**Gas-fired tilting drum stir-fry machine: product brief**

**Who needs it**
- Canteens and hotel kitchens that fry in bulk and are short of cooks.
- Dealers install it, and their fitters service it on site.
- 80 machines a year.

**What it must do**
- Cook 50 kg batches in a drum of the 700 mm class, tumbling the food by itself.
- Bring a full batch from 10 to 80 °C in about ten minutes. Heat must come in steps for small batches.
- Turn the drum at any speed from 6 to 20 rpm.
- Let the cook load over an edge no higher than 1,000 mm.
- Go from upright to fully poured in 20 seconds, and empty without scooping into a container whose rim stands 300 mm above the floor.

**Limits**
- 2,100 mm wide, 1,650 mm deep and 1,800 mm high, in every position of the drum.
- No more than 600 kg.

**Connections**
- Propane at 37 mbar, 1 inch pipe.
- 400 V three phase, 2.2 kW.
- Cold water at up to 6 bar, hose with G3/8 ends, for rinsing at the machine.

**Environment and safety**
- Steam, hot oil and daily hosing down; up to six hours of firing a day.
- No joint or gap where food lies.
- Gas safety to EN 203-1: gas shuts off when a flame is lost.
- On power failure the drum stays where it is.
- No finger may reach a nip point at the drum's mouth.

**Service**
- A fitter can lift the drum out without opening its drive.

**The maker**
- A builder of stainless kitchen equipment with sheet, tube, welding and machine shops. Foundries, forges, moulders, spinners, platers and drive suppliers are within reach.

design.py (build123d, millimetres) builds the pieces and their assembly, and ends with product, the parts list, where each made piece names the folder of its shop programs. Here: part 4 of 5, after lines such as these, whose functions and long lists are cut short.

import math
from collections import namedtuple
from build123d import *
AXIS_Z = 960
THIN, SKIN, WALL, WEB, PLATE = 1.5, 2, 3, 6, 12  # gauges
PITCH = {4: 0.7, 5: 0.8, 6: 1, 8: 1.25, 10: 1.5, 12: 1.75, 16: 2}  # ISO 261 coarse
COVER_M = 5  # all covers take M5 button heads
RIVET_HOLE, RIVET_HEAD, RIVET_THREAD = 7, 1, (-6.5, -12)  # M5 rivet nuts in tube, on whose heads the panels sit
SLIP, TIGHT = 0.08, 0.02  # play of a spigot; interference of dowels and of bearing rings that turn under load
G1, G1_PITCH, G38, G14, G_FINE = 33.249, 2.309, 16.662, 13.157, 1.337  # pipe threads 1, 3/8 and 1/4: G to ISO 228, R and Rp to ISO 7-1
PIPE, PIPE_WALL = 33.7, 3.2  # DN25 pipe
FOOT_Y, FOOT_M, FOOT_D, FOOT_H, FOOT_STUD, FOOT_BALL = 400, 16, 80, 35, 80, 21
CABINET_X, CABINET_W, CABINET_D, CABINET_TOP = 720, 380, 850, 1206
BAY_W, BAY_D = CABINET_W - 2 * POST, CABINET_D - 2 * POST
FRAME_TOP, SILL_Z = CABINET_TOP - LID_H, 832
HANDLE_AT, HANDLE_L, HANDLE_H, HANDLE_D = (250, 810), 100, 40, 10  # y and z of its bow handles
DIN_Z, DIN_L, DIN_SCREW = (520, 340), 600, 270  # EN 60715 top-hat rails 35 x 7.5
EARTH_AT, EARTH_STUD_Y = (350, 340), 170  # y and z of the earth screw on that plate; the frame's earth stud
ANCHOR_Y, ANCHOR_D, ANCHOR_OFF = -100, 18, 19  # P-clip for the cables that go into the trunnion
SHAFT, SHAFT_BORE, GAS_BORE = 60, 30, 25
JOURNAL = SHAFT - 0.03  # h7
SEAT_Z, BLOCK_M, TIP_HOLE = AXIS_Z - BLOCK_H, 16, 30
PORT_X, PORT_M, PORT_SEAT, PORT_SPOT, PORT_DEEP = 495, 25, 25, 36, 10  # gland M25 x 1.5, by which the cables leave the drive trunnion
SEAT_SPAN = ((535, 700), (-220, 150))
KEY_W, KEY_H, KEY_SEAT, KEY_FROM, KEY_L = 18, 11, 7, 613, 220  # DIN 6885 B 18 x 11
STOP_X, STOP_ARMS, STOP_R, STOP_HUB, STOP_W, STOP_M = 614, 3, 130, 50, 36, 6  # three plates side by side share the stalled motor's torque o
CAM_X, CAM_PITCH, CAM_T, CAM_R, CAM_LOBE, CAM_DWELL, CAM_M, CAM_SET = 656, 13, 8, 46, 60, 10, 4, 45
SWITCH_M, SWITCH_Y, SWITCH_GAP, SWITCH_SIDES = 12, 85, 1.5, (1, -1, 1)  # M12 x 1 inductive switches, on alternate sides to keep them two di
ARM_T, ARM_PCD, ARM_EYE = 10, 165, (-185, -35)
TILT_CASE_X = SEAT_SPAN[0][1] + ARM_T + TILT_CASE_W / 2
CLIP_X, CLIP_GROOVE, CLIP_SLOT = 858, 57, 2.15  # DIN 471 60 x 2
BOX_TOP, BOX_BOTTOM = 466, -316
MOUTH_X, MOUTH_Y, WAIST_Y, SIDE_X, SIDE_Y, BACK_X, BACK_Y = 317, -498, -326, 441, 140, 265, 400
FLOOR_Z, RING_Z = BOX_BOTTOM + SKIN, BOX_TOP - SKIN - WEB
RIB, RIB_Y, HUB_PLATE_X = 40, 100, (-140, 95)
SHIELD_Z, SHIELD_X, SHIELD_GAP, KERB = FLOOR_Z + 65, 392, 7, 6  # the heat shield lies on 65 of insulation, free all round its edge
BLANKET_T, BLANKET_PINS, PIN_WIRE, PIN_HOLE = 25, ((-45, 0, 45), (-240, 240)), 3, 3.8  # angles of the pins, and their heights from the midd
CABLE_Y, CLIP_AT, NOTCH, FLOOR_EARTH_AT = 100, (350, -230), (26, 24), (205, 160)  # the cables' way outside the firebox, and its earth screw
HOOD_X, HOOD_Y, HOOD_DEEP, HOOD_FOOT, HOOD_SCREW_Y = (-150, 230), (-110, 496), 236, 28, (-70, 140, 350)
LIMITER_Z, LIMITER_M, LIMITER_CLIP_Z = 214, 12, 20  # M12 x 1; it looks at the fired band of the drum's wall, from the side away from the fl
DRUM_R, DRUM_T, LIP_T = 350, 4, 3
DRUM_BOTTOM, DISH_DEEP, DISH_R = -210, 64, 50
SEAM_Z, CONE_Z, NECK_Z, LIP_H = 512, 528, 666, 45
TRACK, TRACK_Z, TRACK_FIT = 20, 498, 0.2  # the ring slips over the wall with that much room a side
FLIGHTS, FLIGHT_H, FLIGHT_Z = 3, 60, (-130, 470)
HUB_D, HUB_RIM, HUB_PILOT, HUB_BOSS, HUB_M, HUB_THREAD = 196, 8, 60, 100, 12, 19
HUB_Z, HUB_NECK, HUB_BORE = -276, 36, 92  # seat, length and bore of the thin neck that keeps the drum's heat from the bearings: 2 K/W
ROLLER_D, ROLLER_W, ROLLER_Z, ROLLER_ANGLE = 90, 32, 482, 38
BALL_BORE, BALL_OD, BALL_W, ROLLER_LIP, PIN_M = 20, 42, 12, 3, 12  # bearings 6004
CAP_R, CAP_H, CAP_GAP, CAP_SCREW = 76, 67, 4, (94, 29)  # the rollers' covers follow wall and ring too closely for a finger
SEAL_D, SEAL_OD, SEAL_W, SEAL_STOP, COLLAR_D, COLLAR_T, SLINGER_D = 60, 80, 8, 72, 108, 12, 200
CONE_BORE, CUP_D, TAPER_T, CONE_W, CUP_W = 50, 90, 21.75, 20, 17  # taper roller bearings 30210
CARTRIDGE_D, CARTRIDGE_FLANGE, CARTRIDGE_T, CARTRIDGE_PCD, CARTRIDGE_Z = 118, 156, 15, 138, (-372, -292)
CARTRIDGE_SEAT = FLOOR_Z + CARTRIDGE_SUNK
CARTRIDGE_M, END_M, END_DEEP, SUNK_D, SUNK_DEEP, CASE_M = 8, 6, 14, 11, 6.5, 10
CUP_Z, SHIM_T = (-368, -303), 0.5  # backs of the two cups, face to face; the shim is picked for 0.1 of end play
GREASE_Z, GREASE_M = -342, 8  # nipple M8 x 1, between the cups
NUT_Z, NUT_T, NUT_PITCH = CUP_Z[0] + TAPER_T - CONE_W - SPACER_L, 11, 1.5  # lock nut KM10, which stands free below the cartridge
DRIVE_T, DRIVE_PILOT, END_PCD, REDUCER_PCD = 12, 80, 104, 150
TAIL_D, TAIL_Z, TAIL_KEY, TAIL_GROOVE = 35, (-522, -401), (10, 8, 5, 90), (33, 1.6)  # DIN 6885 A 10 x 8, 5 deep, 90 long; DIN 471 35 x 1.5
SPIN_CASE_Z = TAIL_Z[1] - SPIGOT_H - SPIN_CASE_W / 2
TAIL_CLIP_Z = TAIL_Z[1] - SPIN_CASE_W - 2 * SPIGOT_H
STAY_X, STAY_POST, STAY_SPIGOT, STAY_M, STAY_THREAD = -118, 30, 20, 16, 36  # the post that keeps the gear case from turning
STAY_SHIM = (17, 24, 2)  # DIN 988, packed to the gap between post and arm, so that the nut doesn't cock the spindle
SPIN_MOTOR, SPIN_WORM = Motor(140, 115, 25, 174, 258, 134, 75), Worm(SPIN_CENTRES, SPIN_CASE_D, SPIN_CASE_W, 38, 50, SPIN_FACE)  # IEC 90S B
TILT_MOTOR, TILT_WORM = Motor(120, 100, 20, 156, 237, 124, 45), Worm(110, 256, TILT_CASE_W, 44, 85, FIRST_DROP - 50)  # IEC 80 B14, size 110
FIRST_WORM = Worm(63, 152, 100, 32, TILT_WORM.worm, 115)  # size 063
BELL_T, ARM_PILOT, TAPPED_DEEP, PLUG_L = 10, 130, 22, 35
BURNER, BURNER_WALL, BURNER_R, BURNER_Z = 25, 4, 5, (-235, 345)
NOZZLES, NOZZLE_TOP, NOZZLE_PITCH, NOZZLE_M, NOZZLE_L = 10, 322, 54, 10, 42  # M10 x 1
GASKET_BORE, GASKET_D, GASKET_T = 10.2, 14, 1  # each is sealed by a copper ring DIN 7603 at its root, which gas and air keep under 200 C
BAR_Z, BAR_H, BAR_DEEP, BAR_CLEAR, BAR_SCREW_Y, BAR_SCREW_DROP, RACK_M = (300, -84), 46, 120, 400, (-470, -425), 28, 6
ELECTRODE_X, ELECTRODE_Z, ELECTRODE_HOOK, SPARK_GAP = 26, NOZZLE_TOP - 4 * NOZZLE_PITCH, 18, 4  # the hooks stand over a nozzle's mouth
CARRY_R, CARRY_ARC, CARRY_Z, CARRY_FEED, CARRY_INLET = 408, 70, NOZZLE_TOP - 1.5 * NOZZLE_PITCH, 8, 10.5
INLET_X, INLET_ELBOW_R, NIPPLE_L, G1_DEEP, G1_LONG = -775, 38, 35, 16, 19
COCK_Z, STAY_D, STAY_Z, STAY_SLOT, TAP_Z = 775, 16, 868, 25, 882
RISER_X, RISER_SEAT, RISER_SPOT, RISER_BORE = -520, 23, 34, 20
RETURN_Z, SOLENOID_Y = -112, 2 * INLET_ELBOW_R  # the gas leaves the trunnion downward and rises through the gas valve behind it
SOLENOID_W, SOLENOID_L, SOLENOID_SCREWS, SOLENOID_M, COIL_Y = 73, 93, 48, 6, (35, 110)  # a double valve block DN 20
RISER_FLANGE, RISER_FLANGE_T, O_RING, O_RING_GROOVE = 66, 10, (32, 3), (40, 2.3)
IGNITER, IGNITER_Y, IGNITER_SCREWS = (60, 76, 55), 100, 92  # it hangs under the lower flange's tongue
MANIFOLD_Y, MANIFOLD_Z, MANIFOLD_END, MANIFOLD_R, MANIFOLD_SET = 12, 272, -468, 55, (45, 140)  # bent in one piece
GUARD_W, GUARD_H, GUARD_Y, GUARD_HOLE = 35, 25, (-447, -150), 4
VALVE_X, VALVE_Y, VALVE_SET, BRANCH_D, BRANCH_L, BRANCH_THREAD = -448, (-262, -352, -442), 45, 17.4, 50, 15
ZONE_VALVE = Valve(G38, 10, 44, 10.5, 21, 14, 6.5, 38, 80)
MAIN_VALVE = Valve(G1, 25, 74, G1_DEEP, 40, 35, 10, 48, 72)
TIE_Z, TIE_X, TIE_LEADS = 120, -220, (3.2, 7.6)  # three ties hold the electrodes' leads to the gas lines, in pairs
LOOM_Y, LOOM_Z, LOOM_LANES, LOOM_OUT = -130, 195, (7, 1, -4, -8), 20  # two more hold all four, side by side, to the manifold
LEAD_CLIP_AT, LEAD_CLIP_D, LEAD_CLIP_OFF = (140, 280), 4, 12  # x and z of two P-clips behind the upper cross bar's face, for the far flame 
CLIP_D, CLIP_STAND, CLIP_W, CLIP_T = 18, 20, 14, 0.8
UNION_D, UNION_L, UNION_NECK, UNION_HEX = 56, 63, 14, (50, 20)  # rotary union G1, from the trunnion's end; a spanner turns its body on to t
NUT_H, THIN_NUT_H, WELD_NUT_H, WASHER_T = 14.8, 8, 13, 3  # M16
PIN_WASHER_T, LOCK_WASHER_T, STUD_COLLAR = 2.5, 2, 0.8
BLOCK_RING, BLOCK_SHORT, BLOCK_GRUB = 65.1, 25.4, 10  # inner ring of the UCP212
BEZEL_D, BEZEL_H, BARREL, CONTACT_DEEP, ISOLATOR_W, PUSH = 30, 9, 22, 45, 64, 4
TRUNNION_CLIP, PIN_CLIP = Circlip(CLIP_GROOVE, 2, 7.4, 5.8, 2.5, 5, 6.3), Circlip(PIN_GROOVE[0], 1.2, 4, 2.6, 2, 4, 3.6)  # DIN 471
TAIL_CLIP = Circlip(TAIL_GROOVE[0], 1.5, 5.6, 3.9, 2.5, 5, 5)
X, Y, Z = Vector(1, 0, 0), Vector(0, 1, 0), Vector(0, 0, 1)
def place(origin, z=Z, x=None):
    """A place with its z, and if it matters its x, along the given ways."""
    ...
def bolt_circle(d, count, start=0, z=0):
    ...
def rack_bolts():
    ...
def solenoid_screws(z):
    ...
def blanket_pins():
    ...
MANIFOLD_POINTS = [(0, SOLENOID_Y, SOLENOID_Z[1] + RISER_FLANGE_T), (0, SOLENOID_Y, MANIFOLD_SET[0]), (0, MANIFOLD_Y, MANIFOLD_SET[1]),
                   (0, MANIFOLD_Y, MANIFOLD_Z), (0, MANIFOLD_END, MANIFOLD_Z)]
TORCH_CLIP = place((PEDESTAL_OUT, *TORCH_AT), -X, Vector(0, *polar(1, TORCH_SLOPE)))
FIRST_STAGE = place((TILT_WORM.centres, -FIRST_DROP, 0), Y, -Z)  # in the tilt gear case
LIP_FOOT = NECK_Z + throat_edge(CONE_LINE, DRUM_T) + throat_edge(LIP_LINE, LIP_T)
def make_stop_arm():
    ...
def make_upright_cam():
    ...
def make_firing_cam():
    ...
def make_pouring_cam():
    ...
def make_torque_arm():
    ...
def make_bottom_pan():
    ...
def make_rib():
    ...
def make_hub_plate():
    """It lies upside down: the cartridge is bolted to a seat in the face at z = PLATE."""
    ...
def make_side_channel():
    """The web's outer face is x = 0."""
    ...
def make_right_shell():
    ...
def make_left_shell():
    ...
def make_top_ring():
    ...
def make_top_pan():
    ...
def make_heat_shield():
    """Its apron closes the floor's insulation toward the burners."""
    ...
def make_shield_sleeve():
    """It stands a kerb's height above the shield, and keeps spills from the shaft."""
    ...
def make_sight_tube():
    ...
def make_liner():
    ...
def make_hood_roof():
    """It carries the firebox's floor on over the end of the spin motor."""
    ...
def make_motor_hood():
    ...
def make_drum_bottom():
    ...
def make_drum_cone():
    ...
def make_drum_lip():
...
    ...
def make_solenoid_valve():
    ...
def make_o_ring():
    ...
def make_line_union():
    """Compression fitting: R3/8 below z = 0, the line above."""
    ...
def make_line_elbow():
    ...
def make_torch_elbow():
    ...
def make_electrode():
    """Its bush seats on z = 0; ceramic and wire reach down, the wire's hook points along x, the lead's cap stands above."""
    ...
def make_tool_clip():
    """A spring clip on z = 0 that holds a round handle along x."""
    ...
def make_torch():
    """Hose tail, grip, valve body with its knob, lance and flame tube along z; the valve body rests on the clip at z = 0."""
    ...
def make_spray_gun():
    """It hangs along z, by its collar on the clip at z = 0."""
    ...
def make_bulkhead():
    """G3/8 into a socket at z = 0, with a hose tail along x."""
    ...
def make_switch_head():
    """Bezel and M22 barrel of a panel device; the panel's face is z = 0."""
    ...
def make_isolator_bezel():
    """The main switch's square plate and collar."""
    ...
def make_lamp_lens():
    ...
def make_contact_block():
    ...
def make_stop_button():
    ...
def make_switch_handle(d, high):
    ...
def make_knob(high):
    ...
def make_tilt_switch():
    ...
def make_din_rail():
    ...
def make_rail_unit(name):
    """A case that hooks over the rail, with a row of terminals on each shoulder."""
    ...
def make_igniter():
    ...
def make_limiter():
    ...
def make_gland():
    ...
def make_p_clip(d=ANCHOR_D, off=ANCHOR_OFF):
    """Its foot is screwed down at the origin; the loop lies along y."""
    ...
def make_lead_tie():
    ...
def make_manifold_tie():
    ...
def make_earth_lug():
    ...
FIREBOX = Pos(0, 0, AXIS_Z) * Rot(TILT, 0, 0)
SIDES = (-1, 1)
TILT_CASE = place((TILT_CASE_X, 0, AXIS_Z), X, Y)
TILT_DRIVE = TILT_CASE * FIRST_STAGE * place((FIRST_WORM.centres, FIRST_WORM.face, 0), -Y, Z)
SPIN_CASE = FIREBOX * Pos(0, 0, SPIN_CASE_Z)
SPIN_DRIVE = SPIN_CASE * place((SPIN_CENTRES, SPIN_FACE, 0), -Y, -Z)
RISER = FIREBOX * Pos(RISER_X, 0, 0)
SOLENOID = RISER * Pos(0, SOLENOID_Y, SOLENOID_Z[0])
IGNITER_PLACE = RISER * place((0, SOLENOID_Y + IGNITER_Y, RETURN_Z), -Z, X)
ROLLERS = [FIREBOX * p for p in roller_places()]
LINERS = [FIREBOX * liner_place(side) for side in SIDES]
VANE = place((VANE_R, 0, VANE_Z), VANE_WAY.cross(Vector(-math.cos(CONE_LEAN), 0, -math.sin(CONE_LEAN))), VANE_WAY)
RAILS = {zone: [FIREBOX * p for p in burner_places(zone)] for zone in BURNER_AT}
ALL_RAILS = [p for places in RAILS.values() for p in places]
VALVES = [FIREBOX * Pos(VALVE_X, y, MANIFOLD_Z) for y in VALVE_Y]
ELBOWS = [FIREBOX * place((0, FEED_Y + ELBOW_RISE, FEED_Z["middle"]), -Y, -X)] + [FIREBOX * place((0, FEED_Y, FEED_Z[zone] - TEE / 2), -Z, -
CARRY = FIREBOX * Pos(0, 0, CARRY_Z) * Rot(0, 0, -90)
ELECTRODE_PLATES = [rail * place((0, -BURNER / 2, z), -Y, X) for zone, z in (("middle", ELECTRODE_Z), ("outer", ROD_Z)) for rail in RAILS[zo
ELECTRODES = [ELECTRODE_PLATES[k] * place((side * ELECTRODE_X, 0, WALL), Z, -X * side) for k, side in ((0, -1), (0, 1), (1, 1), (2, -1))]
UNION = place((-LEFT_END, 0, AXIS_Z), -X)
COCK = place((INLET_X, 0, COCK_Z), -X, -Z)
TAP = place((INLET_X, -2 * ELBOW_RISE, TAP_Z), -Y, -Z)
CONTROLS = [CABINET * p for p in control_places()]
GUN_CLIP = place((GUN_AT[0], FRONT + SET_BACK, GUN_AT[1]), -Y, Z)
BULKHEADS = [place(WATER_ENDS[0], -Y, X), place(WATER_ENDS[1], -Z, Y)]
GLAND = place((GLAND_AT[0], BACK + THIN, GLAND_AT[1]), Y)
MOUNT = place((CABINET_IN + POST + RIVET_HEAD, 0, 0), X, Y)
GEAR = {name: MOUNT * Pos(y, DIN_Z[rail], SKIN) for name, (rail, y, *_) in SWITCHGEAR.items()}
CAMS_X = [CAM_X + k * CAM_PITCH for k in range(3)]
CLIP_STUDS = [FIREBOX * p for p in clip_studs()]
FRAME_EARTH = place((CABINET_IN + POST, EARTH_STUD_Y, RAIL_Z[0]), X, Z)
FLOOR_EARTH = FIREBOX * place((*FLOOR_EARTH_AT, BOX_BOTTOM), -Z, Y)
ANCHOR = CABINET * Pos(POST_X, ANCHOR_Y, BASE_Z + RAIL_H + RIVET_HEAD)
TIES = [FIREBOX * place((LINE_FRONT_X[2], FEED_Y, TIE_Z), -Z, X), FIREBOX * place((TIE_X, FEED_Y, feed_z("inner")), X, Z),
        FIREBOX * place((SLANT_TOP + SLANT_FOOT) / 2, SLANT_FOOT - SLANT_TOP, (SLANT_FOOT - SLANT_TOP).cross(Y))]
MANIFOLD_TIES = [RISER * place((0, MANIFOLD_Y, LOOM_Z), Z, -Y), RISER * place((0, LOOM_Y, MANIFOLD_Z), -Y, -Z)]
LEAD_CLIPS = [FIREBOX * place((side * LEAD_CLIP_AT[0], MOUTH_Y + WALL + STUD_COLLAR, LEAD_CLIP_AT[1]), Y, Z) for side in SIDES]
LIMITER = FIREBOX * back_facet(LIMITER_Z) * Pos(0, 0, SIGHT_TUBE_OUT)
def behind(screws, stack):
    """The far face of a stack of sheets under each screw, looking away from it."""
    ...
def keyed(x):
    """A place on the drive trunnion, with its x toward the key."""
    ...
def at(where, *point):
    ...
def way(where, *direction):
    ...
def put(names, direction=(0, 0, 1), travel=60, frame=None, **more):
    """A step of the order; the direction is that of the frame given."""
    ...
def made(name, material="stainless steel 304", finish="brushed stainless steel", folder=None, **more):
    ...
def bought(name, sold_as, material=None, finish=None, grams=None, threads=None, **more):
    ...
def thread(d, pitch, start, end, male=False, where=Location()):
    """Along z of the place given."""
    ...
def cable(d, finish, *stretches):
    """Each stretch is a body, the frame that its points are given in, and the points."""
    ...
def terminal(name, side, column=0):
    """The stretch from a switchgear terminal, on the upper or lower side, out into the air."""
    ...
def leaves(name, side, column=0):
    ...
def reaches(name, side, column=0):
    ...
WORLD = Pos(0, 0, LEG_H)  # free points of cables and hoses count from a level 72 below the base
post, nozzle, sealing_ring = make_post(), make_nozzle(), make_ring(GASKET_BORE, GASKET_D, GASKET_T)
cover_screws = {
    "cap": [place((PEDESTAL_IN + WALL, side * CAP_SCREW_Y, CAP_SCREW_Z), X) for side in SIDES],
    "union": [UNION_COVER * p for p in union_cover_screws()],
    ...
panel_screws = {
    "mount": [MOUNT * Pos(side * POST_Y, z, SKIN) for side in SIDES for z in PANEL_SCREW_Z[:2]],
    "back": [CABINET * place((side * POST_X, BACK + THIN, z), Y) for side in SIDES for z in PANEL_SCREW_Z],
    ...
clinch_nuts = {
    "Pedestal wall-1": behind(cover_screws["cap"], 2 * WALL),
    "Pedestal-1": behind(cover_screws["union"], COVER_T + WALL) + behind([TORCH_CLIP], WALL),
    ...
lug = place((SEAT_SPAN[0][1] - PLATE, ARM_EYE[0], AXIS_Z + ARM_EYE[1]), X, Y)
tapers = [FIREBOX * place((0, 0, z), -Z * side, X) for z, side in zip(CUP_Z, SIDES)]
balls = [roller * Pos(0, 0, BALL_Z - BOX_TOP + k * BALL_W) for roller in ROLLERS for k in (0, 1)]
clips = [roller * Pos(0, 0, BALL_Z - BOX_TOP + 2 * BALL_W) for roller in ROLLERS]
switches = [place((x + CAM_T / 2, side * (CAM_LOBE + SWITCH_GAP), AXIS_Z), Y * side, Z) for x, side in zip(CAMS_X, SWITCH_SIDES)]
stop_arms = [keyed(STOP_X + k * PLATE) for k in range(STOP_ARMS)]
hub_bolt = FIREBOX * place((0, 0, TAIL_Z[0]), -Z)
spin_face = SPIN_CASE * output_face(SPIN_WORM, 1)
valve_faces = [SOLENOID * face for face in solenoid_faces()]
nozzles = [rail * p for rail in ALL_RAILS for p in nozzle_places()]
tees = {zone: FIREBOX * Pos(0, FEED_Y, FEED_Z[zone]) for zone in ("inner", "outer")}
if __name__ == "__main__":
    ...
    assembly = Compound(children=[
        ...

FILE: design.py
        # Tilt drive
        keyed(KEY_FROM + KEY_L / 2) * place((SHAFT / 2 - KEY_SEAT, 0, 0), X, Z) * make_square_key(KEY_W, KEY_H, KEY_L),  # Tilt key-1
        *[arm * make_stop_arm() for arm in stop_arms],  # Stop arm
        *[arm * place((0, JOURNAL / 2 + 20, PLATE / 2), Y) * make_set_screw(STOP_M, 20) for arm in stop_arms],  # Arm set screw
        keyed(CAMS_X[0]) * make_upright_cam(),  # Upright cam-1
        keyed(CAMS_X[1]) * make_firing_cam(),  # Firing cam-1
        keyed(CAMS_X[2]) * make_pouring_cam(),  # Pouring cam-1
        *[keyed(x + CAM_T / 2) * Rot(0, 0, CAM_SET) * place((JOURNAL / 2 + 16, 0, 0), X) * make_set_screw(CAM_M, 16) for x in CAMS_X],  # Cam set screw
        *[p * make_tilt_switch() for p in switches[::2]],  # End switch
        switches[1] * make_tilt_switch(),  # Firing switch-1
        *[p * Pos(0, 0, SWITCH_Y + WEB - CAM_LOBE - SWITCH_GAP) * make_nut(SWITCH_M, 17, 4) for p in switches],  # Switch nut
        place((SEAT_SPAN[0][1], 0, AXIS_Z), X, Y) * make_torque_arm(),  # Torque arm-1
        *[TILT_CASE * output_face(TILT_WORM, -1) * p * make_hex_bolt(CASE_M, 30) for p in bolt_circle(ARM_PCD, 4, 45, ARM_T)],  # Gear case bolt
        lug * Pos(0, 0, PLATE + ARM_T) * make_hex_bolt(16, 45),  # Arm bolt-1
        lug * Rot(180, 0, 0) * make_nylon_nut(),  # Arm nut-1
        TILT_CASE * make_tilt_case(),  # Tilt gear case-1
        keyed(TILT_CASE_X) * make_tilt_wheel(),  # Tilt worm wheel-1
        TILT_CASE * FIRST_STAGE * make_lay_shaft(),  # Tilt lay shaft-1
        TILT_DRIVE * make_stator(TILT_MOTOR),  # Tilt stator-1
        TILT_DRIVE * make_rotor(TILT_MOTOR, FIRST_WORM),  # Tilt rotor-1
        TILT_DRIVE * Pos(0, 0, 0.4 * TILT_MOTOR.fins - TILT_MOTOR.long - TILT_MOTOR.brake) * make_brake(TILT_MOTOR),  # Tilt brake-1
        keyed(CLIP_X) * make_shaft_circlip(TRUNNION_CLIP),  # Trunnion circlip-1
        # Firebox
        FIREBOX * make_bottom_pan(),  # Bottom pan-1
        *[FIREBOX * place((0, side * RIB_Y, FLOOR_Z + RIB / 2), X, Y) * make_rib() for side in SIDES],  # Rib
        FIREBOX * place((0, 0, FLOOR_Z + PLATE), -Z, X) * make_hub_plate(),  # Hub plate-1
        FIREBOX * Pos(STAY_X, 0, FLOOR_Z) * make_torque_post(),  # Torque post-1
        *[FIREBOX * place((side * (SIDE_X - SKIN), 0, 0), Z, X * side) * make_side_channel() for side in SIDES],  # Side channel
        FIREBOX * make_left_shell(),  # Left shell-1
        FIREBOX * make_right_shell(),  # Right shell-1
        FIREBOX * make_top_ring(),  # Top ring-1
        FIREBOX * make_top_pan(),  # Top pan-1
        FIREBOX * Pos(0, 0, SHIELD_Z) * make_heat_shield(),  # Heat shield-1
        FIREBOX * Pos(0, 0, FLOOR_Z + PLATE) * make_shield_sleeve(),  # Shield sleeve-1
        FIREBOX * Pos(0, 0, FLOOR_Z) * make_floor_blanket(),  # Floor blanket-1
        *[p * Rot(turn, 0, 0) * make_liner() for p, turn in zip(LINERS, (180, 0))],  # Liner
        *[p * make_blanket() for p in LINERS],  # Blanket
        *[liner * p * make_blanket_pin() for liner in LINERS for p in blanket_pins()],  # Blanket pin
        *[liner * p * Pos(0, 0, THIN + BLANKET_T) * make_ring(PIN_WIRE, 30, 0.4) for liner in LINERS for p in blanket_pins()],  # Blanket clip
        FIREBOX * make_motor_hood(),  # Motor hood-1
        FIREBOX * Pos(sum(HOOD_X) / 2, 0, 0) * make_hood_roof(),  # Hood roof-1
        LIMITER * make_sight_tube(),  # Sight tube-1
        LIMITER * make_limiter(),  # Temperature limiter-1
        # Drum
        FIREBOX * Pos(0, 0, DRUM_BOTTOM + DRUM_T) * make_drum_bottom(),  # Drum bottom-1
        FIREBOX * Pos(0, 0, DRUM_BOTTOM + DISH_DEEP) * make_drum_wall(),  # Drum wall-1
        FIREBOX * place((0, 0, NECK_Z), -Z, X) * make_drum_cone(),  # Drum cone-1
        FIREBOX * Pos(0, 0, LIP_FOOT) * make_drum_lip(),  # Drum lip-1
        FIREBOX * Pos(0, 0, TRACK_Z) * make_running_ring(),  # Running ring-1
        *[FIREBOX * Rot(0, 0, 360 * k / FLIGHTS - 90) * place((DRUM_R - DRUM_T, 0, 0), -Y, X) * make_flight() for k in range(FLIGHTS)],  # Flight
        *[FIREBOX * Rot(0, 0, 360 * (k + 0.5) / FLIGHTS - 90) * VANE * make_discharge_vane() for k in range(FLIGHTS)],  # Discharge vane
        FIREBOX * Pos(0, 0, HUB_Z) * make_drum_hub(),  # Drum hub-1
        FIREBOX * Pos(0, 0, DRUM_BOTTOM - HUB_RIM) * make_hub_disc(),  # Hub disc-1
        FIREBOX * Pos(0, 0, HUB_Z + HUB_NECK) * make_slinger(),  # Slinger-1
        FIREBOX * make_drum_shaft(),  # Drum shaft-1
        hub_bolt * make_ring(13, 19.5, LOCK_WASHER_T),  # Hub washer-1
        hub_bolt * Pos(0, 0, LOCK_WASHER_T) * make_hex_bolt(HUB_M, 300),  # Hub bolt-1
        # Spin bearings and drive
        FIREBOX * make_cartridge(),  # Cartridge-1
        *[FIREBOX * p * Rot(180, 0, 0) * make_cap_screw(CARTRIDGE_M, 25) for p in bolt_circle(CARTRIDGE_PCD, 6, 0, CARTRIDGE_SEAT - CARTRIDGE_T)],  # Cartridge bolt
        FIREBOX * place((0, SLIP - CARTRIDGE_D / 2, GREASE_Z), -Y) * make_grease_nipple(),  # Grease nipple-1
        *[FIREBOX * Pos(0, 0, z) * make_shaft_seal() for z in (CARTRIDGE_Z[1], CARTRIDGE_Z[0] - DRIVE_T + SEAL_W)],  # Shaft seal
        *[p * make_bearing_cup() for p in tapers],  # Bearing cup
        *[p * make_bearing_cone() for p in tapers],  # Bearing cone
        *[FIREBOX * Pos(0, 0, z) * make_cone_spacer() for z in (CUP_Z[0] + TAPER_T, NUT_Z)],  # Cone spacer
        FIREBOX * Pos(0, 0, NUT_Z) * make_lock_nut(),  # Lock nut-1
        FIREBOX * Pos(0, 0, CUP_Z[0]) * make_bearing_shim(),  # Bearing shim-1
        FIREBOX * Pos(0, 0, CARTRIDGE_Z[0]) * make_drive_flange(),  # Drive flange-1
        *[FIREBOX * p * Rot(180, 0, 0) * make_cap_screw(END_M, 16) for p in bolt_circle(END_PCD, 6, 0, CARTRIDGE_Z[0] - DRIVE_T + SUNK_DEEP)],  # Flange screw
        FIREBOX * place((TAIL_D / 2 - TAIL_KEY[2], 0, SPIN_CASE_Z), X, Z) * make_key(*TAIL_KEY[:2], TAIL_KEY[3]),  # Spin key-1
        SPIN_CASE * make_spin_case(),  # Spin gear case-1
        SPIN_CASE * make_spin_wheel(),  # Spin worm wheel-1
        SPIN_DRIVE * make_stator(SPIN_MOTOR),  # Spin stator-1
        SPIN_DRIVE * make_rotor(SPIN_MOTOR, SPIN_WORM),  # Spin rotor-1
        SPIN_DRIVE * Pos(0, 0, 0.4 * SPIN_MOTOR.fins - SPIN_MOTOR.long - SPIN_MOTOR.brake) * make_brake(SPIN_MOTOR),  # Spin brake-1
        spin_face * make_spin_arm(),  # Spin arm-1
        *[spin_face * p * make_hex_bolt(CASE_M, 30) for p in bolt_circle(REDUCER_PCD, 4, 45, ARM_T)],  # Gear case bolt
        spin_face * Pos(STAY_X, 0, ARM_T) * make_ring(*STAY_SHIM),  # Post shim-1
        spin_face * place((STAY_X, 0, 0), -Z) * make_nylon_nut(),  # Arm nut-2
        FIREBOX * Pos(0, 0, TAIL_CLIP_Z - TAIL_CLIP.thick) * make_shaft_circlip(TAIL_CLIP),  # Tail circlip-1
        # Rollers
        *[roller * make_roller_pin() for roller in ROLLERS],  # Roller pin
        *[roller * Pos(0, 0, RING_Z - BOX_TOP - PIN_WASHER_T) * make_ring(13, 24, PIN_WASHER_T) for roller in ROLLERS],  # Pin washer
        *[roller * place((0, 0, RING_Z - BOX_TOP - PIN_WASHER_T), -Z) * make_hex_bolt(PIN_M, 25) for roller in ROLLERS],  # Pin bolt
        *[roller * Pos(0, 0, ROLLER_Z - BOX_TOP) * make_roller() for roller in ROLLERS],  # Roller
        *[p * make_ring(BALL_BORE, 27, BALL_W) for p in balls],  # Roller inner ring
        *[p * make_ring(27.1, BALL_OD, BALL_W) for p in balls],  # Roller outer ring
        *[p * make_shaft_circlip(PIN_CLIP) for p in clips],  # Pin circlip
        *[p * make_bore_circlip() for p in clips],  # Roller circlip
        *[roller * make_roller_cover() for roller in ROLLERS],  # Roller cover
        *[roller * Pos(0, 0, CAP_H - THIN) * make_roller_cover_top() for roller in ROLLERS],  # Roller cover top
        # Burner rack
        *[FIREBOX * Pos(0, 0, z) * make_cross_bar() for z in BAR_Z],  # Cross bar
        *[FIREBOX * p * make_hex_bolt(RACK_M, 12) for p in rack_bolts()],  # Rack bolt
        *[FIREBOX * p * make_clinch_nut(RACK_M) for p in behind(rack_bolts(), SKIN + WALL)],  # Rack nut
        RAILS["middle"][0] * make_middle_rail(),  # Middle rail-1
        *[p * make_inner_rail() for p in RAILS["inner"]],  # Inner rail
        *[p * make_outer_rail() for p in RAILS["outer"]],  # Outer rail
        *[p * Pos(0, 0, z) * make_rail_cap() for p in ALL_RAILS for z in (BURNER_Z[0] - WALL, BURNER_Z[1])],  # Rail cap
        *[p * sealing_ring for p in nozzles],  # Sealing ring
        *[p * Pos(0, 0, GASKET_T) * nozzle for p in nozzles],  # Nozzle
        RAILS["middle"][0] * place((0, BURNER / 2, CARRY_Z), Y, X) * make_carry_mixer(),  # Carry mixer-1
        CARRY * make_carry_tube(),  # Carry tube-1
        *[CARRY * Rot(0, 0, side * CARRY_ARC / 2) * place(X * CARRY_R, Y * side) * make_carry_cap() for side in SIDES],  # Carry cap
        *[tee * make_bridge_tee() for tee in tees.values()],  # Bridge tee
        *[tees["inner"] * Rot(0, turn, 0) * make_inner_bridge() for turn in (180, 0)],  # Inner bridge
        *[tees["outer"] * Rot(0, turn, 0) * make_outer_bridge() for turn in (180, 0)],  # Outer bridge
        *[p * make_gas_socket() for p in (ELBOWS[0], TAP)],  # Gas socket
        *[p * make_line_elbow() for p in ELBOWS],  # Line elbow
        *[p * make_electrode_plate() for p in ELECTRODE_PLATES],  # Electrode plate
        *[p * make_electrode() for p in ELECTRODES],  # Electrode
        *[p * make_nut(NOZZLE_M, 14, 5) for p in behind(ELECTRODES, WALL)],  # Electrode nut
        # Gas train
        COCK * Pos(MAIN_VALVE.long / 2, 0, 0) * Rot(0, 90, 0) * make_hex_nipple(),  # Supply nipple-1
        COCK * make_valve_body(MAIN_VALVE),  # Main cock-1
        COCK * make_valve_handle(MAIN_VALVE),  # Main lever-1
        place((INLET_X, 0, AXIS_Z - INLET_ELBOW_R), -Z, -Y) * make_inlet_pipe(),  # Inlet pipe-1
        place((INLET_X + INLET_ELBOW_R, 0, AXIS_Z - INLET_ELBOW_R), -Y, Z) * make_weld_elbow(90),  # Inlet elbow-1
        place((INLET_X + PIPE / 2, 0, STAY_Z), X) * make_inlet_stay(),  # Inlet stay-1
        place((INLET_X + INLET_ELBOW_R, 0, AXIS_Z), X) * make_pipe_nipple(),  # Pipe nipple-1
        UNION * make_union_rotor(),  # Union rotor-1
        UNION * make_union_body(),  # Union body-1
        RISER * Pos(0, 0, RETURN_Z) * make_riser_pipe(),  # Riser pipe-1
        RISER * place((0, SOLENOID_Y / 2, RETURN_Z), -X, Y) * make_weld_elbow(180),  # Return bend-1
        SOLENOID * Pos(0, 0, -RISER_FLANGE_T) * make_riser_flange(),  # Riser flange-1
        SOLENOID * make_solenoid_valve(),  # Solenoid valve-1
        *[face * Pos(0, 0, -O_RING_GROOVE[1] / 2) * make_o_ring() for face in valve_faces],  # Riser seal
        valve_faces[1] * place((0, 0, RISER_FLANGE_T), -Z, X) * make_manifold_flange(),  # Manifold flange-1
        *[face * p * make_cap_screw(SOLENOID_M, 20) for face in valve_faces for p in solenoid_screws(RISER_FLANGE_T)],  # Riser screw
        IGNITER_PLACE * make_igniter(),  # Igniter-1
        RISER * make_manifold(),  # Manifold-1
        RISER * place(MANIFOLD_POINTS[-1], -Y) * make_manifold_cap(),  # Manifold cap-1
        RISER * place((0, sum(GUARD_Y) / 2, MANIFOLD_Z + (PIPE + GUARD_H) / 2), -Y, X) * make_manifold_guard(),  # Manifold guard-1
        *[valve * place((ZONE_VALVE.deep - ZONE_VALVE.long / 2 - BRANCH_L, 0, 0), X) * make_branch_nipple() for valve in VALVES],  # Branch nipple
        *[valve * make_valve_body(ZONE_VALVE) for valve in VALVES],  # Zone cock
        VALVES[0] * Rot(0, 0, -VALVE_SET) * make_valve_handle(ZONE_VALVE),  # Pilot lever-1
        *[valve * Rot(0, 0, -VALVE_SET) * make_valve_handle(ZONE_VALVE) for valve in VALVES[1:]],  # Zone lever
        *[valve * place((ZONE_VALVE.long / 2, 0, 0), X) * make_line_union() for valve in VALVES],  # Line union
        FIREBOX * make_middle_line(),  # Middle line-1
        FIREBOX * make_inner_line(),  # Inner line-1
        FIREBOX * make_outer_line(),  # Outer line-1
        *[p * make_lead_tie() for p in TIES],  # Lead tie
        *[p * make_manifold_tie() for p in MANIFOLD_TIES],  # Manifold tie
        # Lighting torch and spray gun
        TAP * make_torch_elbow(),  # Torch elbow-1
        *[clip * make_tool_clip() for clip in (TORCH_CLIP, GUN_CLIP)],  # Tool clip
        TORCH_CLIP * place((0, 0, CLIP_STAND), X, Z) * make_torch(),  # Torch-1
        GUN_CLIP * place((0, 0, CLIP_STAND), X, Z) * make_spray_gun(),  # Spray gun-1
        *[p * make_bulkhead() for p in BULKHEADS],  # Bulkhead
        # Electrics
        *[MOUNT * Pos(0, z, SKIN) * make_din_rail() for z in DIN_Z],  # Switchgear rail
        GEAR["Breaker"] * make_rail_unit("Breaker"),  # Breaker-1
        GEAR["Power supply"] * make_rail_unit("Power supply"),  # Power supply-1
        GEAR["Safety relay"] * make_rail_unit("Safety relay"),  # Safety relay-1
        GEAR["Main contactor"] * make_rail_unit("Main contactor"),  # Main contactor-1
        GEAR["Forward contactor"] * make_rail_unit("Forward contactor"),  # Forward contactor-1
        GEAR["Reverse contactor"] * make_rail_unit("Reverse contactor"),  # Reverse contactor-1
        GEAR["Overload relay"] * make_rail_unit("Overload relay"),  # Overload relay-1
        GEAR["Inverter"] * make_rail_unit("Inverter"),  # Inverter-1
        GEAR["Mains terminals"] * make_rail_unit("Mains terminals"),  # Mains terminals-1
        GEAR["Burner controller"] * make_rail_unit("Burner controller"),  # Burner controller-1
        GEAR["Flame relay"] * make_rail_unit("Flame relay"),  # Flame relay-1
        GEAR["Burner relay"] * make_rail_unit("Burner relay"),  # Burner relay-1
        GEAR["Control terminals"] * make_rail_unit("Control terminals"),  # Control terminals-1
        *[p * make_earth_lug() for p in (MOUNT * Pos(*EARTH_AT, SKIN) * Rot(0, 0, 180), FRAME_EARTH * Pos(0, 0, STUD_COLLAR), FLOOR_EARTH)],  # Earth lug
        FRAME_EARTH * make_weld_stud(),  # Earth stud-1
        FRAME_EARTH * Pos(0, 0, STUD_COLLAR + 1) * make_nut(COVER_M, 8, 4.7),  # Earth nut-1
        *[p * Pos(0, 0, -SKIN) * make_clinch_stud() for p in CLIP_STUDS],  # Clip stud
        *[p * make_p_clip() for p in (ANCHOR, *CLIP_STUDS)],  # Cable clip
        *[p * Pos(0, 0, -STUD_COLLAR) * make_weld_stud() for p in LEAD_CLIPS],  # Lead stud
        *[p * make_p_clip(LEAD_CLIP_D, LEAD_CLIP_OFF) for p in LEAD_CLIPS],  # Lead clip
        *[p * Pos(0, 0, THIN) * make_nut(COVER_M, 8, 4.7) for p in CLIP_STUDS + LEAD_CLIPS],  # Clip nut
        GLAND * make_gland(),  # Gland-1
        GLAND * Pos(0, 0, -THIN - 6) * make_nut(20, 26, 6),  # Gland nut-1
        CONTROLS[0] * make_switch_head(),  # Lamp bezel-1
        CONTROLS[0] * make_lamp_lens(),  # Lamp lens-1
        CONTROLS[0] * make_contact_block(),  # Lamp block-1
        CONTROLS[1] * make_switch_head(),  # Stop bezel-1
        CONTROLS[1] * make_stop_button(),  # Stop button-1
        CONTROLS[1] * make_contact_block(),  # Stop contacts-1
        CONTROLS[2] * make_isolator_bezel(),  # Isolator bezel-1
        CONTROLS[2] * make_switch_handle(58, 34),  # Isolator handle-1
        CONTROLS[2] * make_contact_block(),  # Isolator block-1
        CONTROLS[3] * make_switch_head(),  # Tilt bezel-1
        CONTROLS[3] * make_switch_handle(26, 38),  # Tilt handle-1
        CONTROLS[3] * make_contact_block(),  # Tilt contacts-1
        CONTROLS[4] * make_switch_head(),  # Run bezel-1
        CONTROLS[4] * make_switch_handle(26, 25),  # Run handle-1
        CONTROLS[4] * make_contact_block(),  # Run contacts-1
        CONTROLS[5] * make_switch_head(),  # Speed bezel-1
        CONTROLS[5] * make_knob(28),  # Speed knob-1
        CONTROLS[5] * make_contact_block(),  # Speed block-1
    ])

    def screws(*sets):
        return [f"{piece}-{k}" for piece, kinds in (("Cover screw", cover_screws), ("Panel screw", panel_screws))
                for k, name in enumerate([name for name, places in kinds.items() for _ in places], 1) if name in sets]

    def radial(name):
        """One step for each screw, along its own axis."""
        return [put(copy, (0, 0, 1), 20, p) for copy, p in zip(screws(name), (cover_screws | panel_screws)[name])]

    def nuts(*sheets):
        return [f"Clinch nut-{k}" for k, name in enumerate([name for name, places in clinch_nuts.items() for _ in places], 1) if name in sheets]

    def clinched(sheet):
        """Steps that press a sheet's nuts in from behind, one for each of its faces."""
        faces = {}
        for nut, p in zip(nuts(sheet), clinch_nuts[sheet]):
            faces.setdefault(tuple(round(v, 6) for v in way(p, 0, 0, 1)), []).append(nut)
        return [put(names, direction, 8) for direction, names in faces.items()]

    def tube_at(p):
        """The post or long rail that carries a rivet nut."""
        x, y, z = p.position
        return f"Post-{1 + 2 * (x > CABINET_X) + (y > 0)}" if abs(y) > BAY_D / 2 else f"Long rail-{3 + (z > SILL_Z)}"

    def face_threads(face, pcd):
        return [thread(CASE_M, 1.5, 0, -TAPPED_DEEP, where=face * p) for p in bolt_circle(pcd, 4, 45)]

    def valve_threads(valve, pitch):
        return [thread(valve.thread, pitch, valve.long / 2, valve.long / 2 - valve.deep, where=place((0, 0, 0), X * side)) for side in SIDES]

    def device(name, parts, sold_as, finish, grams, bezel=("chrome", 12)):
        return (bought(f"{name} bezel", sold_as, "pa6", *bezel, [thread(BARREL, 1.5, 0, -14, True)]) | bought(parts[0], sold_as, "pc", finish, 10)
                | bought(parts[1], sold_as, "pa6", "dark grey plastic", grams, [thread(BARREL, 1.5, -SKIN, -16)]))

    def from_panel(k, column, lane):
        """From a panel device's terminals down behind the cabinet's front."""
        return [("frame", CONTROLS[k], (10 * column, 15, -CONTACT_DEEP), (10 * column, 15, -CONTACT_DEEP - 18)), ("frame", WORLD, (lane, -300, 780), (lane, -332, 670), (lane, -335, 560))]

    def jumper(first, second, side, columns=(0, 0), reach=45):
        """A loop of wires between two terminals on the same side."""
        a, b = (Vector(at(GEAR[name], *terminal(name, side, column)[1])) for name, column in zip((first, second), columns))
        top = Vector((a.X + b.X) / 2, 0, max(side * a.Z, side * b.Z) * side + side * reach)
        return cable(5, "black rubber", leaves(first, side, columns[0]), ("frame", Location(), *[tuple(top + Y * (a.Y + (b.Y - a.Y) * share)) for share in (0.3, 0.7)]), reaches(second, side, columns[1]))

    def through_clip(k, lane, *along, high=ANCHOR_D / 2 + 2):
        return ("firebox", CLIP_STUDS[k], *[(lane - ANCHOR_OFF, y, high) for y in along])

    def through_tie(tie, across, out):
        return ("firebox", tie, *[(across, out, along) for along in (-16, -4, 4, 16)])

    def through_trunnion(side):
        """By the P-clip and the bush into the drive trunnion, out by its gland, and clipped outside the firebox to the hood's notch."""
        y, high = 4.4 * side, ANCHOR_D / 2 + 2
        lane, under = y - ANCHOR_OFF, BOX_BOTTOM - high
        return [("frame", ANCHOR, (lane - 40, -110 - 2 * y, 75), (lane - 6, -75 - y, high + 10), (lane, -30, high), (lane, -12, high), (lane, 12, high), (lane, 30, high), (lane + 6, 80 + 2 * y, 50)),
                ("frame", WORLD, (886, 3 * y, 300), (892, 3 * y, 600), (898, 2 * y, 800)),
                ("firebox", keyed(0), *[(y, *point) for point in ((-4, 886), (0, 860), (0, 830), (0, 600), (5, 555), (9, 530), (7, 511), (1.4, 502.6), (-7, 497), (-17, PORT_X), (-50, PORT_X), (-80, PORT_X))]),
                ("firebox", FIREBOX, (482, 62 + y, -125), (458, CABLE_Y - 6 + y, -182)), through_clip(0, -y, -20, -8, 8, 20),
                ("firebox", FIREBOX, *[(x, CABLE_Y + y, z) for x, z in ((455, -298), (447, -326), (422, -337))]), through_clip(1, -y, -24, -8, 8, 24),
                ("firebox", FIREBOX, (HOOD_X[1] + 40, CABLE_Y + y, under), (HOOD_X[1] - 4, CABLE_Y + y, under))]

    def from_limiter():
        """Down the right shell, and under the trunnion's two cables through their clips and the hood's notches."""
        low = 5.5
        return [("firebox", LIMITER, (0, 0, 30), (0, 1, 40), (0, 9, 54), (0, 26, 60), (0, 50, 54), (0, 120, 14)), through_clip(3, 0, -24, -8, 8, 24),
                ("firebox", FIREBOX, (410, 204, -85), (447, 144, -135), (449, 108, -178)), through_clip(0, 0, -20, -8, 8, 20, high=low),
                ("firebox", FIREBOX, *[(x, CABLE_Y, z) for x, z in ((449, -298), (443, -321), (421, -331))]), through_clip(1, 0, -24, -8, 8, 24, high=low),
                ("firebox", FIREBOX, *[(x, CABLE_Y - y, BOX_BOTTOM - 4) for x, y in ((HOOD_X[1] + 40, 0), (HOOD_X[1] - 40, 0), (HOOD_X[0], 4.4))])]

    def to_igniter(side):
        """From the clip under the floor's left side to the igniter's plug."""
        y = 4.4 * side
        return [through_clip(2, -y, -24, -8, 8, 24), ("firebox", FIREBOX, (-455, CABLE_Y + 8 + y, -330), (-503, 142 + y, -298)),
                ("firebox", IGNITER_PLACE, (0, 3 - y, IGNITER[2] + PLUG_L + 40), (0, -y, IGNITER[2] + PLUG_L))]

    def from_igniter(k):
        """An electrode's lead, up between shell and gas train, tied along the manifold, and under the cocks to the burners' corner."""
        y, z, lane = 8 * k, 226 + 7 * k, LOOM_LANES[k]
        return [("firebox", FIREBOX, (RISER_X + IGNITER[0] / 2, 188 - y, -145), (-470, 188 - y, -140), (-459, 188 - y, -105), (-459, 180 - y, 20), (-462 - y, 110, 100), (-490, 34, z - 92)),
                through_tie(MANIFOLD_TIES[0], lane, LOOM_OUT), ("firebox", RISER, (LOOM_OUT, -4 - 0.7 * lane, 256 - 0.7 * lane)), through_tie(MANIFOLD_TIES[1], lane, LOOM_OUT),
                ("firebox", FIREBOX, (-502, -236, z + 4), (-504, -330, z), (-478, -405, z + 4), (-425, -436, z + 6), (-390, -462, z + 4), (-378, -506, z - 10))]

    def to_electrode(k):
        """To the middle rail, tied to the gas lines."""
        side = SIDES[k]
        x = side * ELECTRODE_X
        first, second = (through_tie(tie, -side * TIE_LEADS[0], TIE_LEADS[1]) for tie in TIES[:2])
        return cable(6, "white silicone", *from_igniter(k), ("firebox", FIREBOX, (-350, -526, 204 + 7 * k), (-320 + 4 * side, -528, 178)),
                     first, ("firebox", FIREBOX, (-300 - 3 * side, -524, 48), (-275 - 2 * side, -525, 11 - 3 * side)), second,
                     ("firebox", FIREBOX, (-130, -532, 36 - 5 * side), (x - 30, -534, 26 - 5 * side), (x, -538, 60), (x, -532, ELECTRODE_Z - 6)), ("firebox", ELECTRODES[k], (0, 0, 40)))

    def to_flame_rod(k, *stretches):
        """To an outer rail, tied to the outer gas line at the burners' corner."""
        tied = through_tie(TIES[2], SIDES[k - 2] * TIE_LEADS[0], TIE_LEADS[1])
        return cable(4, "white silicone", *from_igniter(k), ("firebox", FIREBOX, (-364, -517, 215 + 7 * k)), tied, *stretches, ("firebox", ELECTRODES[k], (0, 0, 56), (0, 0, 40)))

    PILLOW = "housed ball bearing UCP212 with a ductile iron housing, for a shaft of 60, tapped for two grub screws M10"
    TAPER = "taper roller bearing 30210, 50 x 90 x 21.75, heat-stabilised, PFPE grease, rated 200 C"
    HOT_BEARING = "high-temperature ball bearing 6004-2Z, 20 x 42 x 12, heat-stabilised, PFPE grease, rated 250 C"
    ELECTRODE = "spark and flame-sensing electrode M10 x 1, ceramic 7 x 70, hooked tip, with nut and cap"
    GASKET = "self-adhesive EPDM sponge strip"
    SWITCH = "inductive proximity switch M12 x 1, flush, range 4 mm, 24 V PNP 200 mA"
    FOOT = "levelling foot M16 x 80, base 80, 800 kg"
    TILT_UNIT = "double worm gearbox, centres 63 and 110, 900:1, torque limiter set to 1300 N m, hollow shaft 60, face 4 x M10 on 165, with brake motor IEC 80, 0.55 kW, 1400 rpm, 400 V"
    SPIN_UNIT = "worm gearbox, centres 75, 60:1, hollow shaft 35, face 4 x M10 on 150, with brake motor IEC 90S, 1.1 kW, 1420 rpm, 400 V, its spring brake 5 N m at 24 V"
    ZONE_COCK, MAIN_COCK = "gas ball valve Rp3/8, female, lever, DN 10, EN 331", "gas ball valve Rp1, female, short lever, DN 25, EN 331"
    ROTARY_UNION = "rotary union for fuel gas, DN 25, rotor G1 with its O-ring, inlet Rp1, FKM seals"
    STEEL, BRIGHT = "stainless steel 304", "stainless steel"
    CLINCH_STEEL = "hardened stainless steel A286"  # clinch nuts and studs are the kind that is made for stainless sheet

    pieces = {}
    for name in ("Foot beam", "Beam cap", "Leg", "Foot block", "Pedestal", "Pedestal wall", "Pedestal seat", "Pedestal cap", "Union cover", "Cross beam side", "Cross beam deck",
                 "Post", "Short rail", "Long rail", "Bearer", "Drive seat", "Stop block", "Torque lug", "Switch plate", "Inner panel", "Front panel", "Cabinet floor",
                 "Control panel", "Recess cheek", "Back panel", "Service panel", "Cabinet lid", "Lid pad", "Trunnion pad", "Trunnion flange", "Gas trunnion", "Drive trunnion",
                 "Upright cam", "Firing cam", "Pouring cam", "Torque arm", "Bottom pan", "Rib", "Hub plate", "Side channel", "Left shell", "Right shell",
                 "Top ring", "Top pan", "Heat shield", "Liner", "Motor hood", "Hood roof", "Running ring", "Drum hub", "Slinger", "Cartridge", "Cone spacer", "Drive flange",
                 "Roller pin", "Roller cover", "Roller cover top", "Cross bar", "Middle rail", "Inner rail", "Outer rail", "Rail cap", "Bridge tee", "Inner bridge",
                 "Outer bridge", "Gas socket", "Electrode plate", "Inlet pipe", "Inlet stay", "Pipe nipple", "Riser flange", "Manifold", "Manifold cap",
                 "Manifold guard", "Branch nipple", "Riser pipe", "Manifold flange", "Bearing shim", "Water pipe", "Water socket", "Panel pin", "Shield sleeve",
                 "Sight tube", "Hub disc", "Spin arm", "Torque post", "Carry tube", "Carry cap", "Carry mixer"):
        pieces |= made(name)
    for name in ("Drum bottom", "Drum wall", "Drum cone"):
        pieces |= made(name, inside="blackened steel")  # stainless, dark with baked-on oil
    for name in ("Drum lip", "Middle line", "Inner line", "Outer line"):
        pieces |= made(name, finish=BRIGHT)
    pieces |= (
        made("Flight", finish="blackened steel") | made("Discharge vane", finish="blackened steel")  # stainless, dark with baked-on oil
        | made("Roller", "stainless steel 420", "ground steel") | made("Drum shaft", "alloy steel 42CrMo4", "nickel") | made("Stop arm", "structural steel S355", "zinc steel")
        | made("Mounting plate", "galvanised steel DX51D", "zinc steel") | made("Rating plate", "aluminium 5052-H32", "aluminium") | made("Splash seal", "rubber NBR", "black rubber")
        | bought("Cover screw", "ISO7380 M5x10", finish=BRIGHT) | bought("Panel screw", "ISO7380 M5x16", finish=BRIGHT) | bought("Lid screw", "ISO7380 M5x20", finish=BRIGHT)
        | bought("Clinch nut", "CLINCH M5", CLINCH_STEEL, BRIGHT) | bought("Rack nut", "CLINCH M6", CLINCH_STEEL, BRIGHT)
        | bought("Rivet nut", "blind rivet nut M5, flat head, sheet 0.5-3, stainless", STEEL, BRIGHT, 2, [thread(COVER_M, PITCH[COVER_M], *RIVET_THREAD)])
        | bought("Block bolt", "ISO4017 M16x55") | bought("Weld nut", "hexagon weld nut DIN 929 M16, stainless", STEEL, BRIGHT, 28, [thread(BLOCK_M, PITCH[BLOCK_M], 0, WELD_NUT_H)])
        | bought("Hub washer", "wedge-locking washer pair DIN 25201 M12, 13 x 19.5 x 2", STEEL, BRIGHT, 2.5) | bought("Arm bolt", "ISO4017 M16x45")
        | bought("Flange bolt", "ISO4017 M12x30", finish=BRIGHT) | bought("Gear case bolt", "ISO4017 M10x30") | bought("Hub bolt", "ISO4017 M12x300")
        | bought("Cartridge bolt", "ISO4762 M8x25", finish=BRIGHT) | bought("Rack bolt", "ISO4017 M6x12", finish=BRIGHT) | bought("Flange screw", "ISO4762 M6x16")
        | bought("Riser screw", "ISO4762 M6x20", finish=BRIGHT) | bought("Arm set screw", "ISO4026 M6x20") | bought("Cam set screw", "ISO4026 M4x16")
        | bought("Block grub screw", "ISO4026 M10x10") | bought("Dowel", "ISO2338 10x30") | bought("Arm nut", "ISO7040 M16") | bought("Foot nut", "ISO4035 M16", finish=BRIGHT)
        | bought("Block washer", "ISO7089 M16") | bought("Pin washer", "ISO7089 M12", finish=BRIGHT) | bought("Pin bolt", "ISO4017 M12x25", finish=BRIGHT)
        | bought("Post shim", "shim rings DIN 988 17 x 24 x 2, stainless, packed to suit", STEEL, BRIGHT, 3.5)
        | bought("Tilt key", "parallel key DIN 6885 B 18 x 11 x 220", "steel C45", "bright steel", 342) | bought("Spin key", "parallel key DIN 6885 A 10 x 8 x 90", "steel C45", "bright steel", 55)
        | bought("Trunnion circlip", "shaft circlip DIN 471 60 x 2, groove 57 x 2.15", "spring steel", "blackened steel", 13.3, flexible=True)
        | bought("Pin circlip", "shaft circlip DIN 471 20 x 1.2, groove 19 x 1.3", "spring steel", "blackened steel", 1.3, flexible=True)
        | bought("Tail circlip", "shaft circlip DIN 471 35 x 1.5, groove 33 x 1.6", "spring steel", "blackened steel", 4, flexible=True)
        | bought("Grease nipple", "grease nipple DIN 71412 A, M8 x 1", STEEL, BRIGHT, 4.4, [thread(GREASE_M, 1, 0, -5.5, True)])
        | bought("Roller circlip", "bore circlip DIN 472 42 x 1.75", "spring steel", "blackened steel", 5.4, flexible=True)
        | bought("Lock nut", "bearing lock nut KM10, M50 x 1.5, self-locking", "steel", "bright steel", 140, [thread(CONE_BORE, NUT_PITCH, 0, -NUT_T)])
        | bought("Foot stud", FOOT, "zinc steel", "zinc steel", 189, [thread(FOOT_M, 2, 0, FOOT_STUD, True)]) | bought("Foot base", FOOT, "pa6", "black plastic", 30)
        | bought("Pillow block", PILLOW, "ductile iron", "green paint", 3200) | bought("Block outer ring", PILLOW, "bearing steel 100Cr6", "bright steel", 825)
        | bought("Block inner ring", PILLOW, "bearing steel 100Cr6", "bright steel", 675, [thread(BLOCK_GRUB, 1.5, -2.2, -BLOCK_GRUB, where=p) for p in grub_places()])
        | bought("Bearing cup", TAPER, "bearing steel 100Cr6", "ground steel", 178) | bought("Bearing cone", TAPER, "bearing steel 100Cr6", "ground steel", 362)
        | bought("Roller inner ring", HOT_BEARING, "bearing steel 100Cr6", "ground steel", 24) | bought("Roller outer ring", HOT_BEARING, "bearing steel 100Cr6", "ground steel", 45)
        | bought("Shaft seal", "rotary shaft seal 60 x 80 x 8, type A, FKM", "rubber FKM", "brown rubber", 35) | bought("Riser seal", "ORING 32x3", "rubber FKM", "black rubber")
        | bought("Blanket", "biosoluble AES wool blanket 25 mm, 96 kg/m3, 1200 C, sealed in stainless foil", "AES wool in stainless foil", BRIGHT, 1650)
        | bought("Floor blanket", "biosoluble AES wool blanket 40 + 25 mm, 64 kg/m3, 1200 C, sealed in stainless foil", "AES wool in stainless foil", BRIGHT, 2400)
        | bought("Blanket pin", "headed insulation pin 3 x 30, stainless", STEEL, BRIGHT, 2) | bought("Blanket clip", "push-on insulation clip 3 x 30, stainless", STEEL, BRIGHT, 2.2, flexible=True)
        | bought("Sealing ring", "copper sealing ring DIN 7603 A 10 x 14 x 1", "copper", "copper", 0.64)
        | bought("Service gasket", f"{GASKET} 10 x 1.5, 3.4 m", "EPDM foam", "black rubber", 8) | bought("Back gasket", f"{GASKET} 10 x 1.5, 2.5 m", "EPDM foam", "black rubber", 6)
        | bought("Lid gasket", f"{GASKET} 15 x 32, soft, 2.2 m", "EPDM foam", "black rubber", 100)
        | bought("Pedestal plug", "blind grommet 30, for sheet of 3", "rubber NBR", "grey rubber", 4, flexible=True)
        | bought("Cabinet plug", "blind grommet 30, for sheet of 2", "rubber NBR", "grey rubber", 4, flexible=True)
        | bought("Panel handle", "bow handle 10 x 100, tapped M5, stainless", STEEL, BRIGHT, 95, [thread(COVER_M, PITCH[COVER_M], 0, 12, where=Pos(side * HANDLE_L / 2, 0, 0)) for side in SIDES])
        | bought("Cable bush", "push-in cable bush for a bore of 30, rounded mouth", "pa6", "black plastic", 8)
        | bought("Trunnion gland", "brass cable gland M25 x 1.5 with an insert for two cables", "brass", "nickel", 62, [thread(PORT_M, 1.5, 0, -8, True)])
        | bought("Clip stud", "STUD M5x12", CLINCH_STEEL, BRIGHT) | bought("Clip nut", "ISO4032 M5", finish=BRIGHT)
        | bought("Cable clip", "rubber-lined P-clip 18 x 12", STEEL, "black rubber", 8) | bought("Lead tie", "stainless cable tie 4.6 x 100", STEEL, BRIGHT, 0.6, flexible=True)
        | bought("Manifold tie", "stainless cable tie 4.6 x 200", STEEL, BRIGHT, 1.3, flexible=True) | bought("Lead clip", "silicone-lined P-clip 4 x 12, rated 200 C", STEEL, "black silicone", 3)
        | bought("Lead stud", "weld stud M5 x 10 with a wide flange of 10, stainless", STEEL, BRIGHT, 2, [thread(COVER_M, PITCH[COVER_M], STUD_COLLAR, 10, True)])
        | bought("Earth stud", "earthing weld stud M5 x 10 with a wide flange of 10, stainless", STEEL, BRIGHT, 2, [thread(COVER_M, PITCH[COVER_M], STUD_COLLAR, 10, True)]) | bought("Earth nut", "ISO4032 M5", finish=BRIGHT)
        | bought("Tilt gear case", TILT_UNIT, "cast iron", "blue paint", 27000, face_threads(output_face(TILT_WORM, -1), ARM_PCD))
        | bought("Tilt worm wheel", TILT_UNIT, "bronze on steel", "bronze", 8500) | bought("Tilt lay shaft", TILT_UNIT, "steel", "bright steel", 5500)
        | bought("Tilt stator", TILT_UNIT, "aluminium", "blue paint", 6400) | bought("Tilt rotor", TILT_UNIT, "steel", "bright steel", 3800) | bought("Tilt brake", TILT_UNIT, "steel", "blackened steel", 1900)
        | bought("Spin gear case", SPIN_UNIT, "aluminium", "blue paint", 4800, face_threads(output_face(SPIN_WORM, 1), REDUCER_PCD))
        | bought("Spin worm wheel", SPIN_UNIT, "bronze on steel", "bronze", 2800) | bought("Spin stator", SPIN_UNIT, "aluminium", "blue paint", 8600)
        | bought("Spin rotor", SPIN_UNIT, "steel", "bright steel", 5300) | bought("Spin brake", SPIN_UNIT, "steel", "blackened steel", 2800)
        | bought("Main cock", MAIN_COCK, "brass", "nickel", 420, valve_threads(MAIN_VALVE, G1_PITCH)) | bought("Main lever", MAIN_COCK, "steel", "#1f2c44 plastic", 120)
        | bought("Zone cock", ZONE_COCK, "brass", "nickel", 99, valve_threads(ZONE_VALVE, G_FINE)) | bought("Pilot lever", ZONE_COCK, "steel", "#d9743a plastic", 35)
        | bought("Zone lever", ZONE_COCK, "steel", "grey plastic", 35)
        | bought("Supply nipple", "hexagon nipple R1", STEEL, BRIGHT, 130, [thread(G1, G1_PITCH, 0, 1 - G1_DEEP, True)])
        | bought("Inlet elbow", "welding elbow 90 degrees, 33.7 x 3.2, radius 38", STEEL, BRIGHT, 140) | bought("Return bend", "welding return bend 180 degrees, 33.7 x 3.2, radius 38", STEEL, BRIGHT, 285)
        | bought("Union rotor", ROTARY_UNION, STEEL, BRIGHT, 250, [thread(G1, G1_PITCH, 0, -G1_DEEP, True)])
        | bought("Union body", ROTARY_UNION, STEEL, BRIGHT, 450, [thread(G1, G1_PITCH, UNION_L, UNION_L - G1_DEEP)])
        | bought("Solenoid valve", "double gas solenoid valve DN 20, EN 161 class A, normally closed, slow opening, with strainer, 24 V 28 W, 4 x M6 on each face", "aluminium", "aluminium", 2100,
                 [thread(SOLENOID_M, PITCH[SOLENOID_M], 0, -14, where=face * p) for face in solenoid_faces() for p in solenoid_screws(0)])
        | bought("Line union", "compression fitting R3/8 x 10, straight", STEEL, BRIGHT, 55, [thread(G38, G_FINE, 0, -9, True)])
        | bought("Line elbow", "compression fitting G1/4 x 10, adjustable elbow with FKM seal", STEEL, BRIGHT, 65, [thread(G14, G_FINE, 0, -10, True)])
        | bought("Torch elbow", "hose elbow G1/4, crimped on its hose, with excess flow valve", "brass", "nickel", 55, [thread(G14, G_FINE, 0, -10, True)])
        | bought("Nozzle", "jet burner tip M10 x 1, jet 0.6, 1.3 kW on propane at 37 mbar", "brass", "copper", 95, [thread(NOZZLE_M, 1, 0, -6, True)])
        | bought("Electrode", ELECTRODE, "alumina ceramic", "white glazed ceramic", 25, [thread(NOZZLE_M, 1, 0, -10, True)]) | bought("Electrode nut", ELECTRODE, STEEL, BRIGHT, 4, [thread(NOZZLE_M, 1, 0, 5)])
        | bought("Tool clip", "spring tool clip 18 mm", "stainless spring steel 301", BRIGHT, 6, flexible=True)
        | bought("Torch", "gas lighting torch, 580 long, with needle valve", STEEL, BRIGHT, 260) | bought("Spray gun", "pre-rinse spray gun G1/2", "brass", "chrome", 420)
        | bought("Bulkhead", "swivel hose elbow G3/8 with its O-ring, for a crimped hose", "brass", "nickel", 70, [thread(G38, G_FINE, 0, -10, True)])
        | bought("End switch", f"{SWITCH}, NC", "brass", "nickel", 30, [thread(SWITCH_M, 1, 0, 45, True)]) | bought("Firing switch", f"{SWITCH}, NO", "brass", "nickel", 30, [thread(SWITCH_M, 1, 0, 45, True)])
        | bought("Switch nut", "hex lock nut M12x1, 17 across flats, 4 high", "brass", "nickel", 4, [thread(SWITCH_M, 1, 0, 4)])
        | bought("Burner controller", "automatic burner control EN 298 for rail mounting, safety time 3 s, remote reset, 24 V 10 W", "pa6", "black plastic", 420)
        | bought("Flame relay", "flame relay EN 298 for two ionisation rods, 24 V 4 W", "pa6", "black plastic", 260)
        | bought("Burner relay", "impulse relay with a reset input, 24 V, 2 NO", "pa6", "grey plastic", 80)
        | bought("Igniter", "ignition transformer 24 V 15 W, 12 kV, in a die-cast terminal box IP65 with plug, rated 85 C", "aluminium", "aluminium", 520)
        | bought("Temperature limiter", "infrared temperature limiter M12 x 1, trips at 300 C, remote reset, head rated 180 C, 24 V", STEEL, BRIGHT, 45, [thread(LIMITER_M, 1, 0, -10, True)])
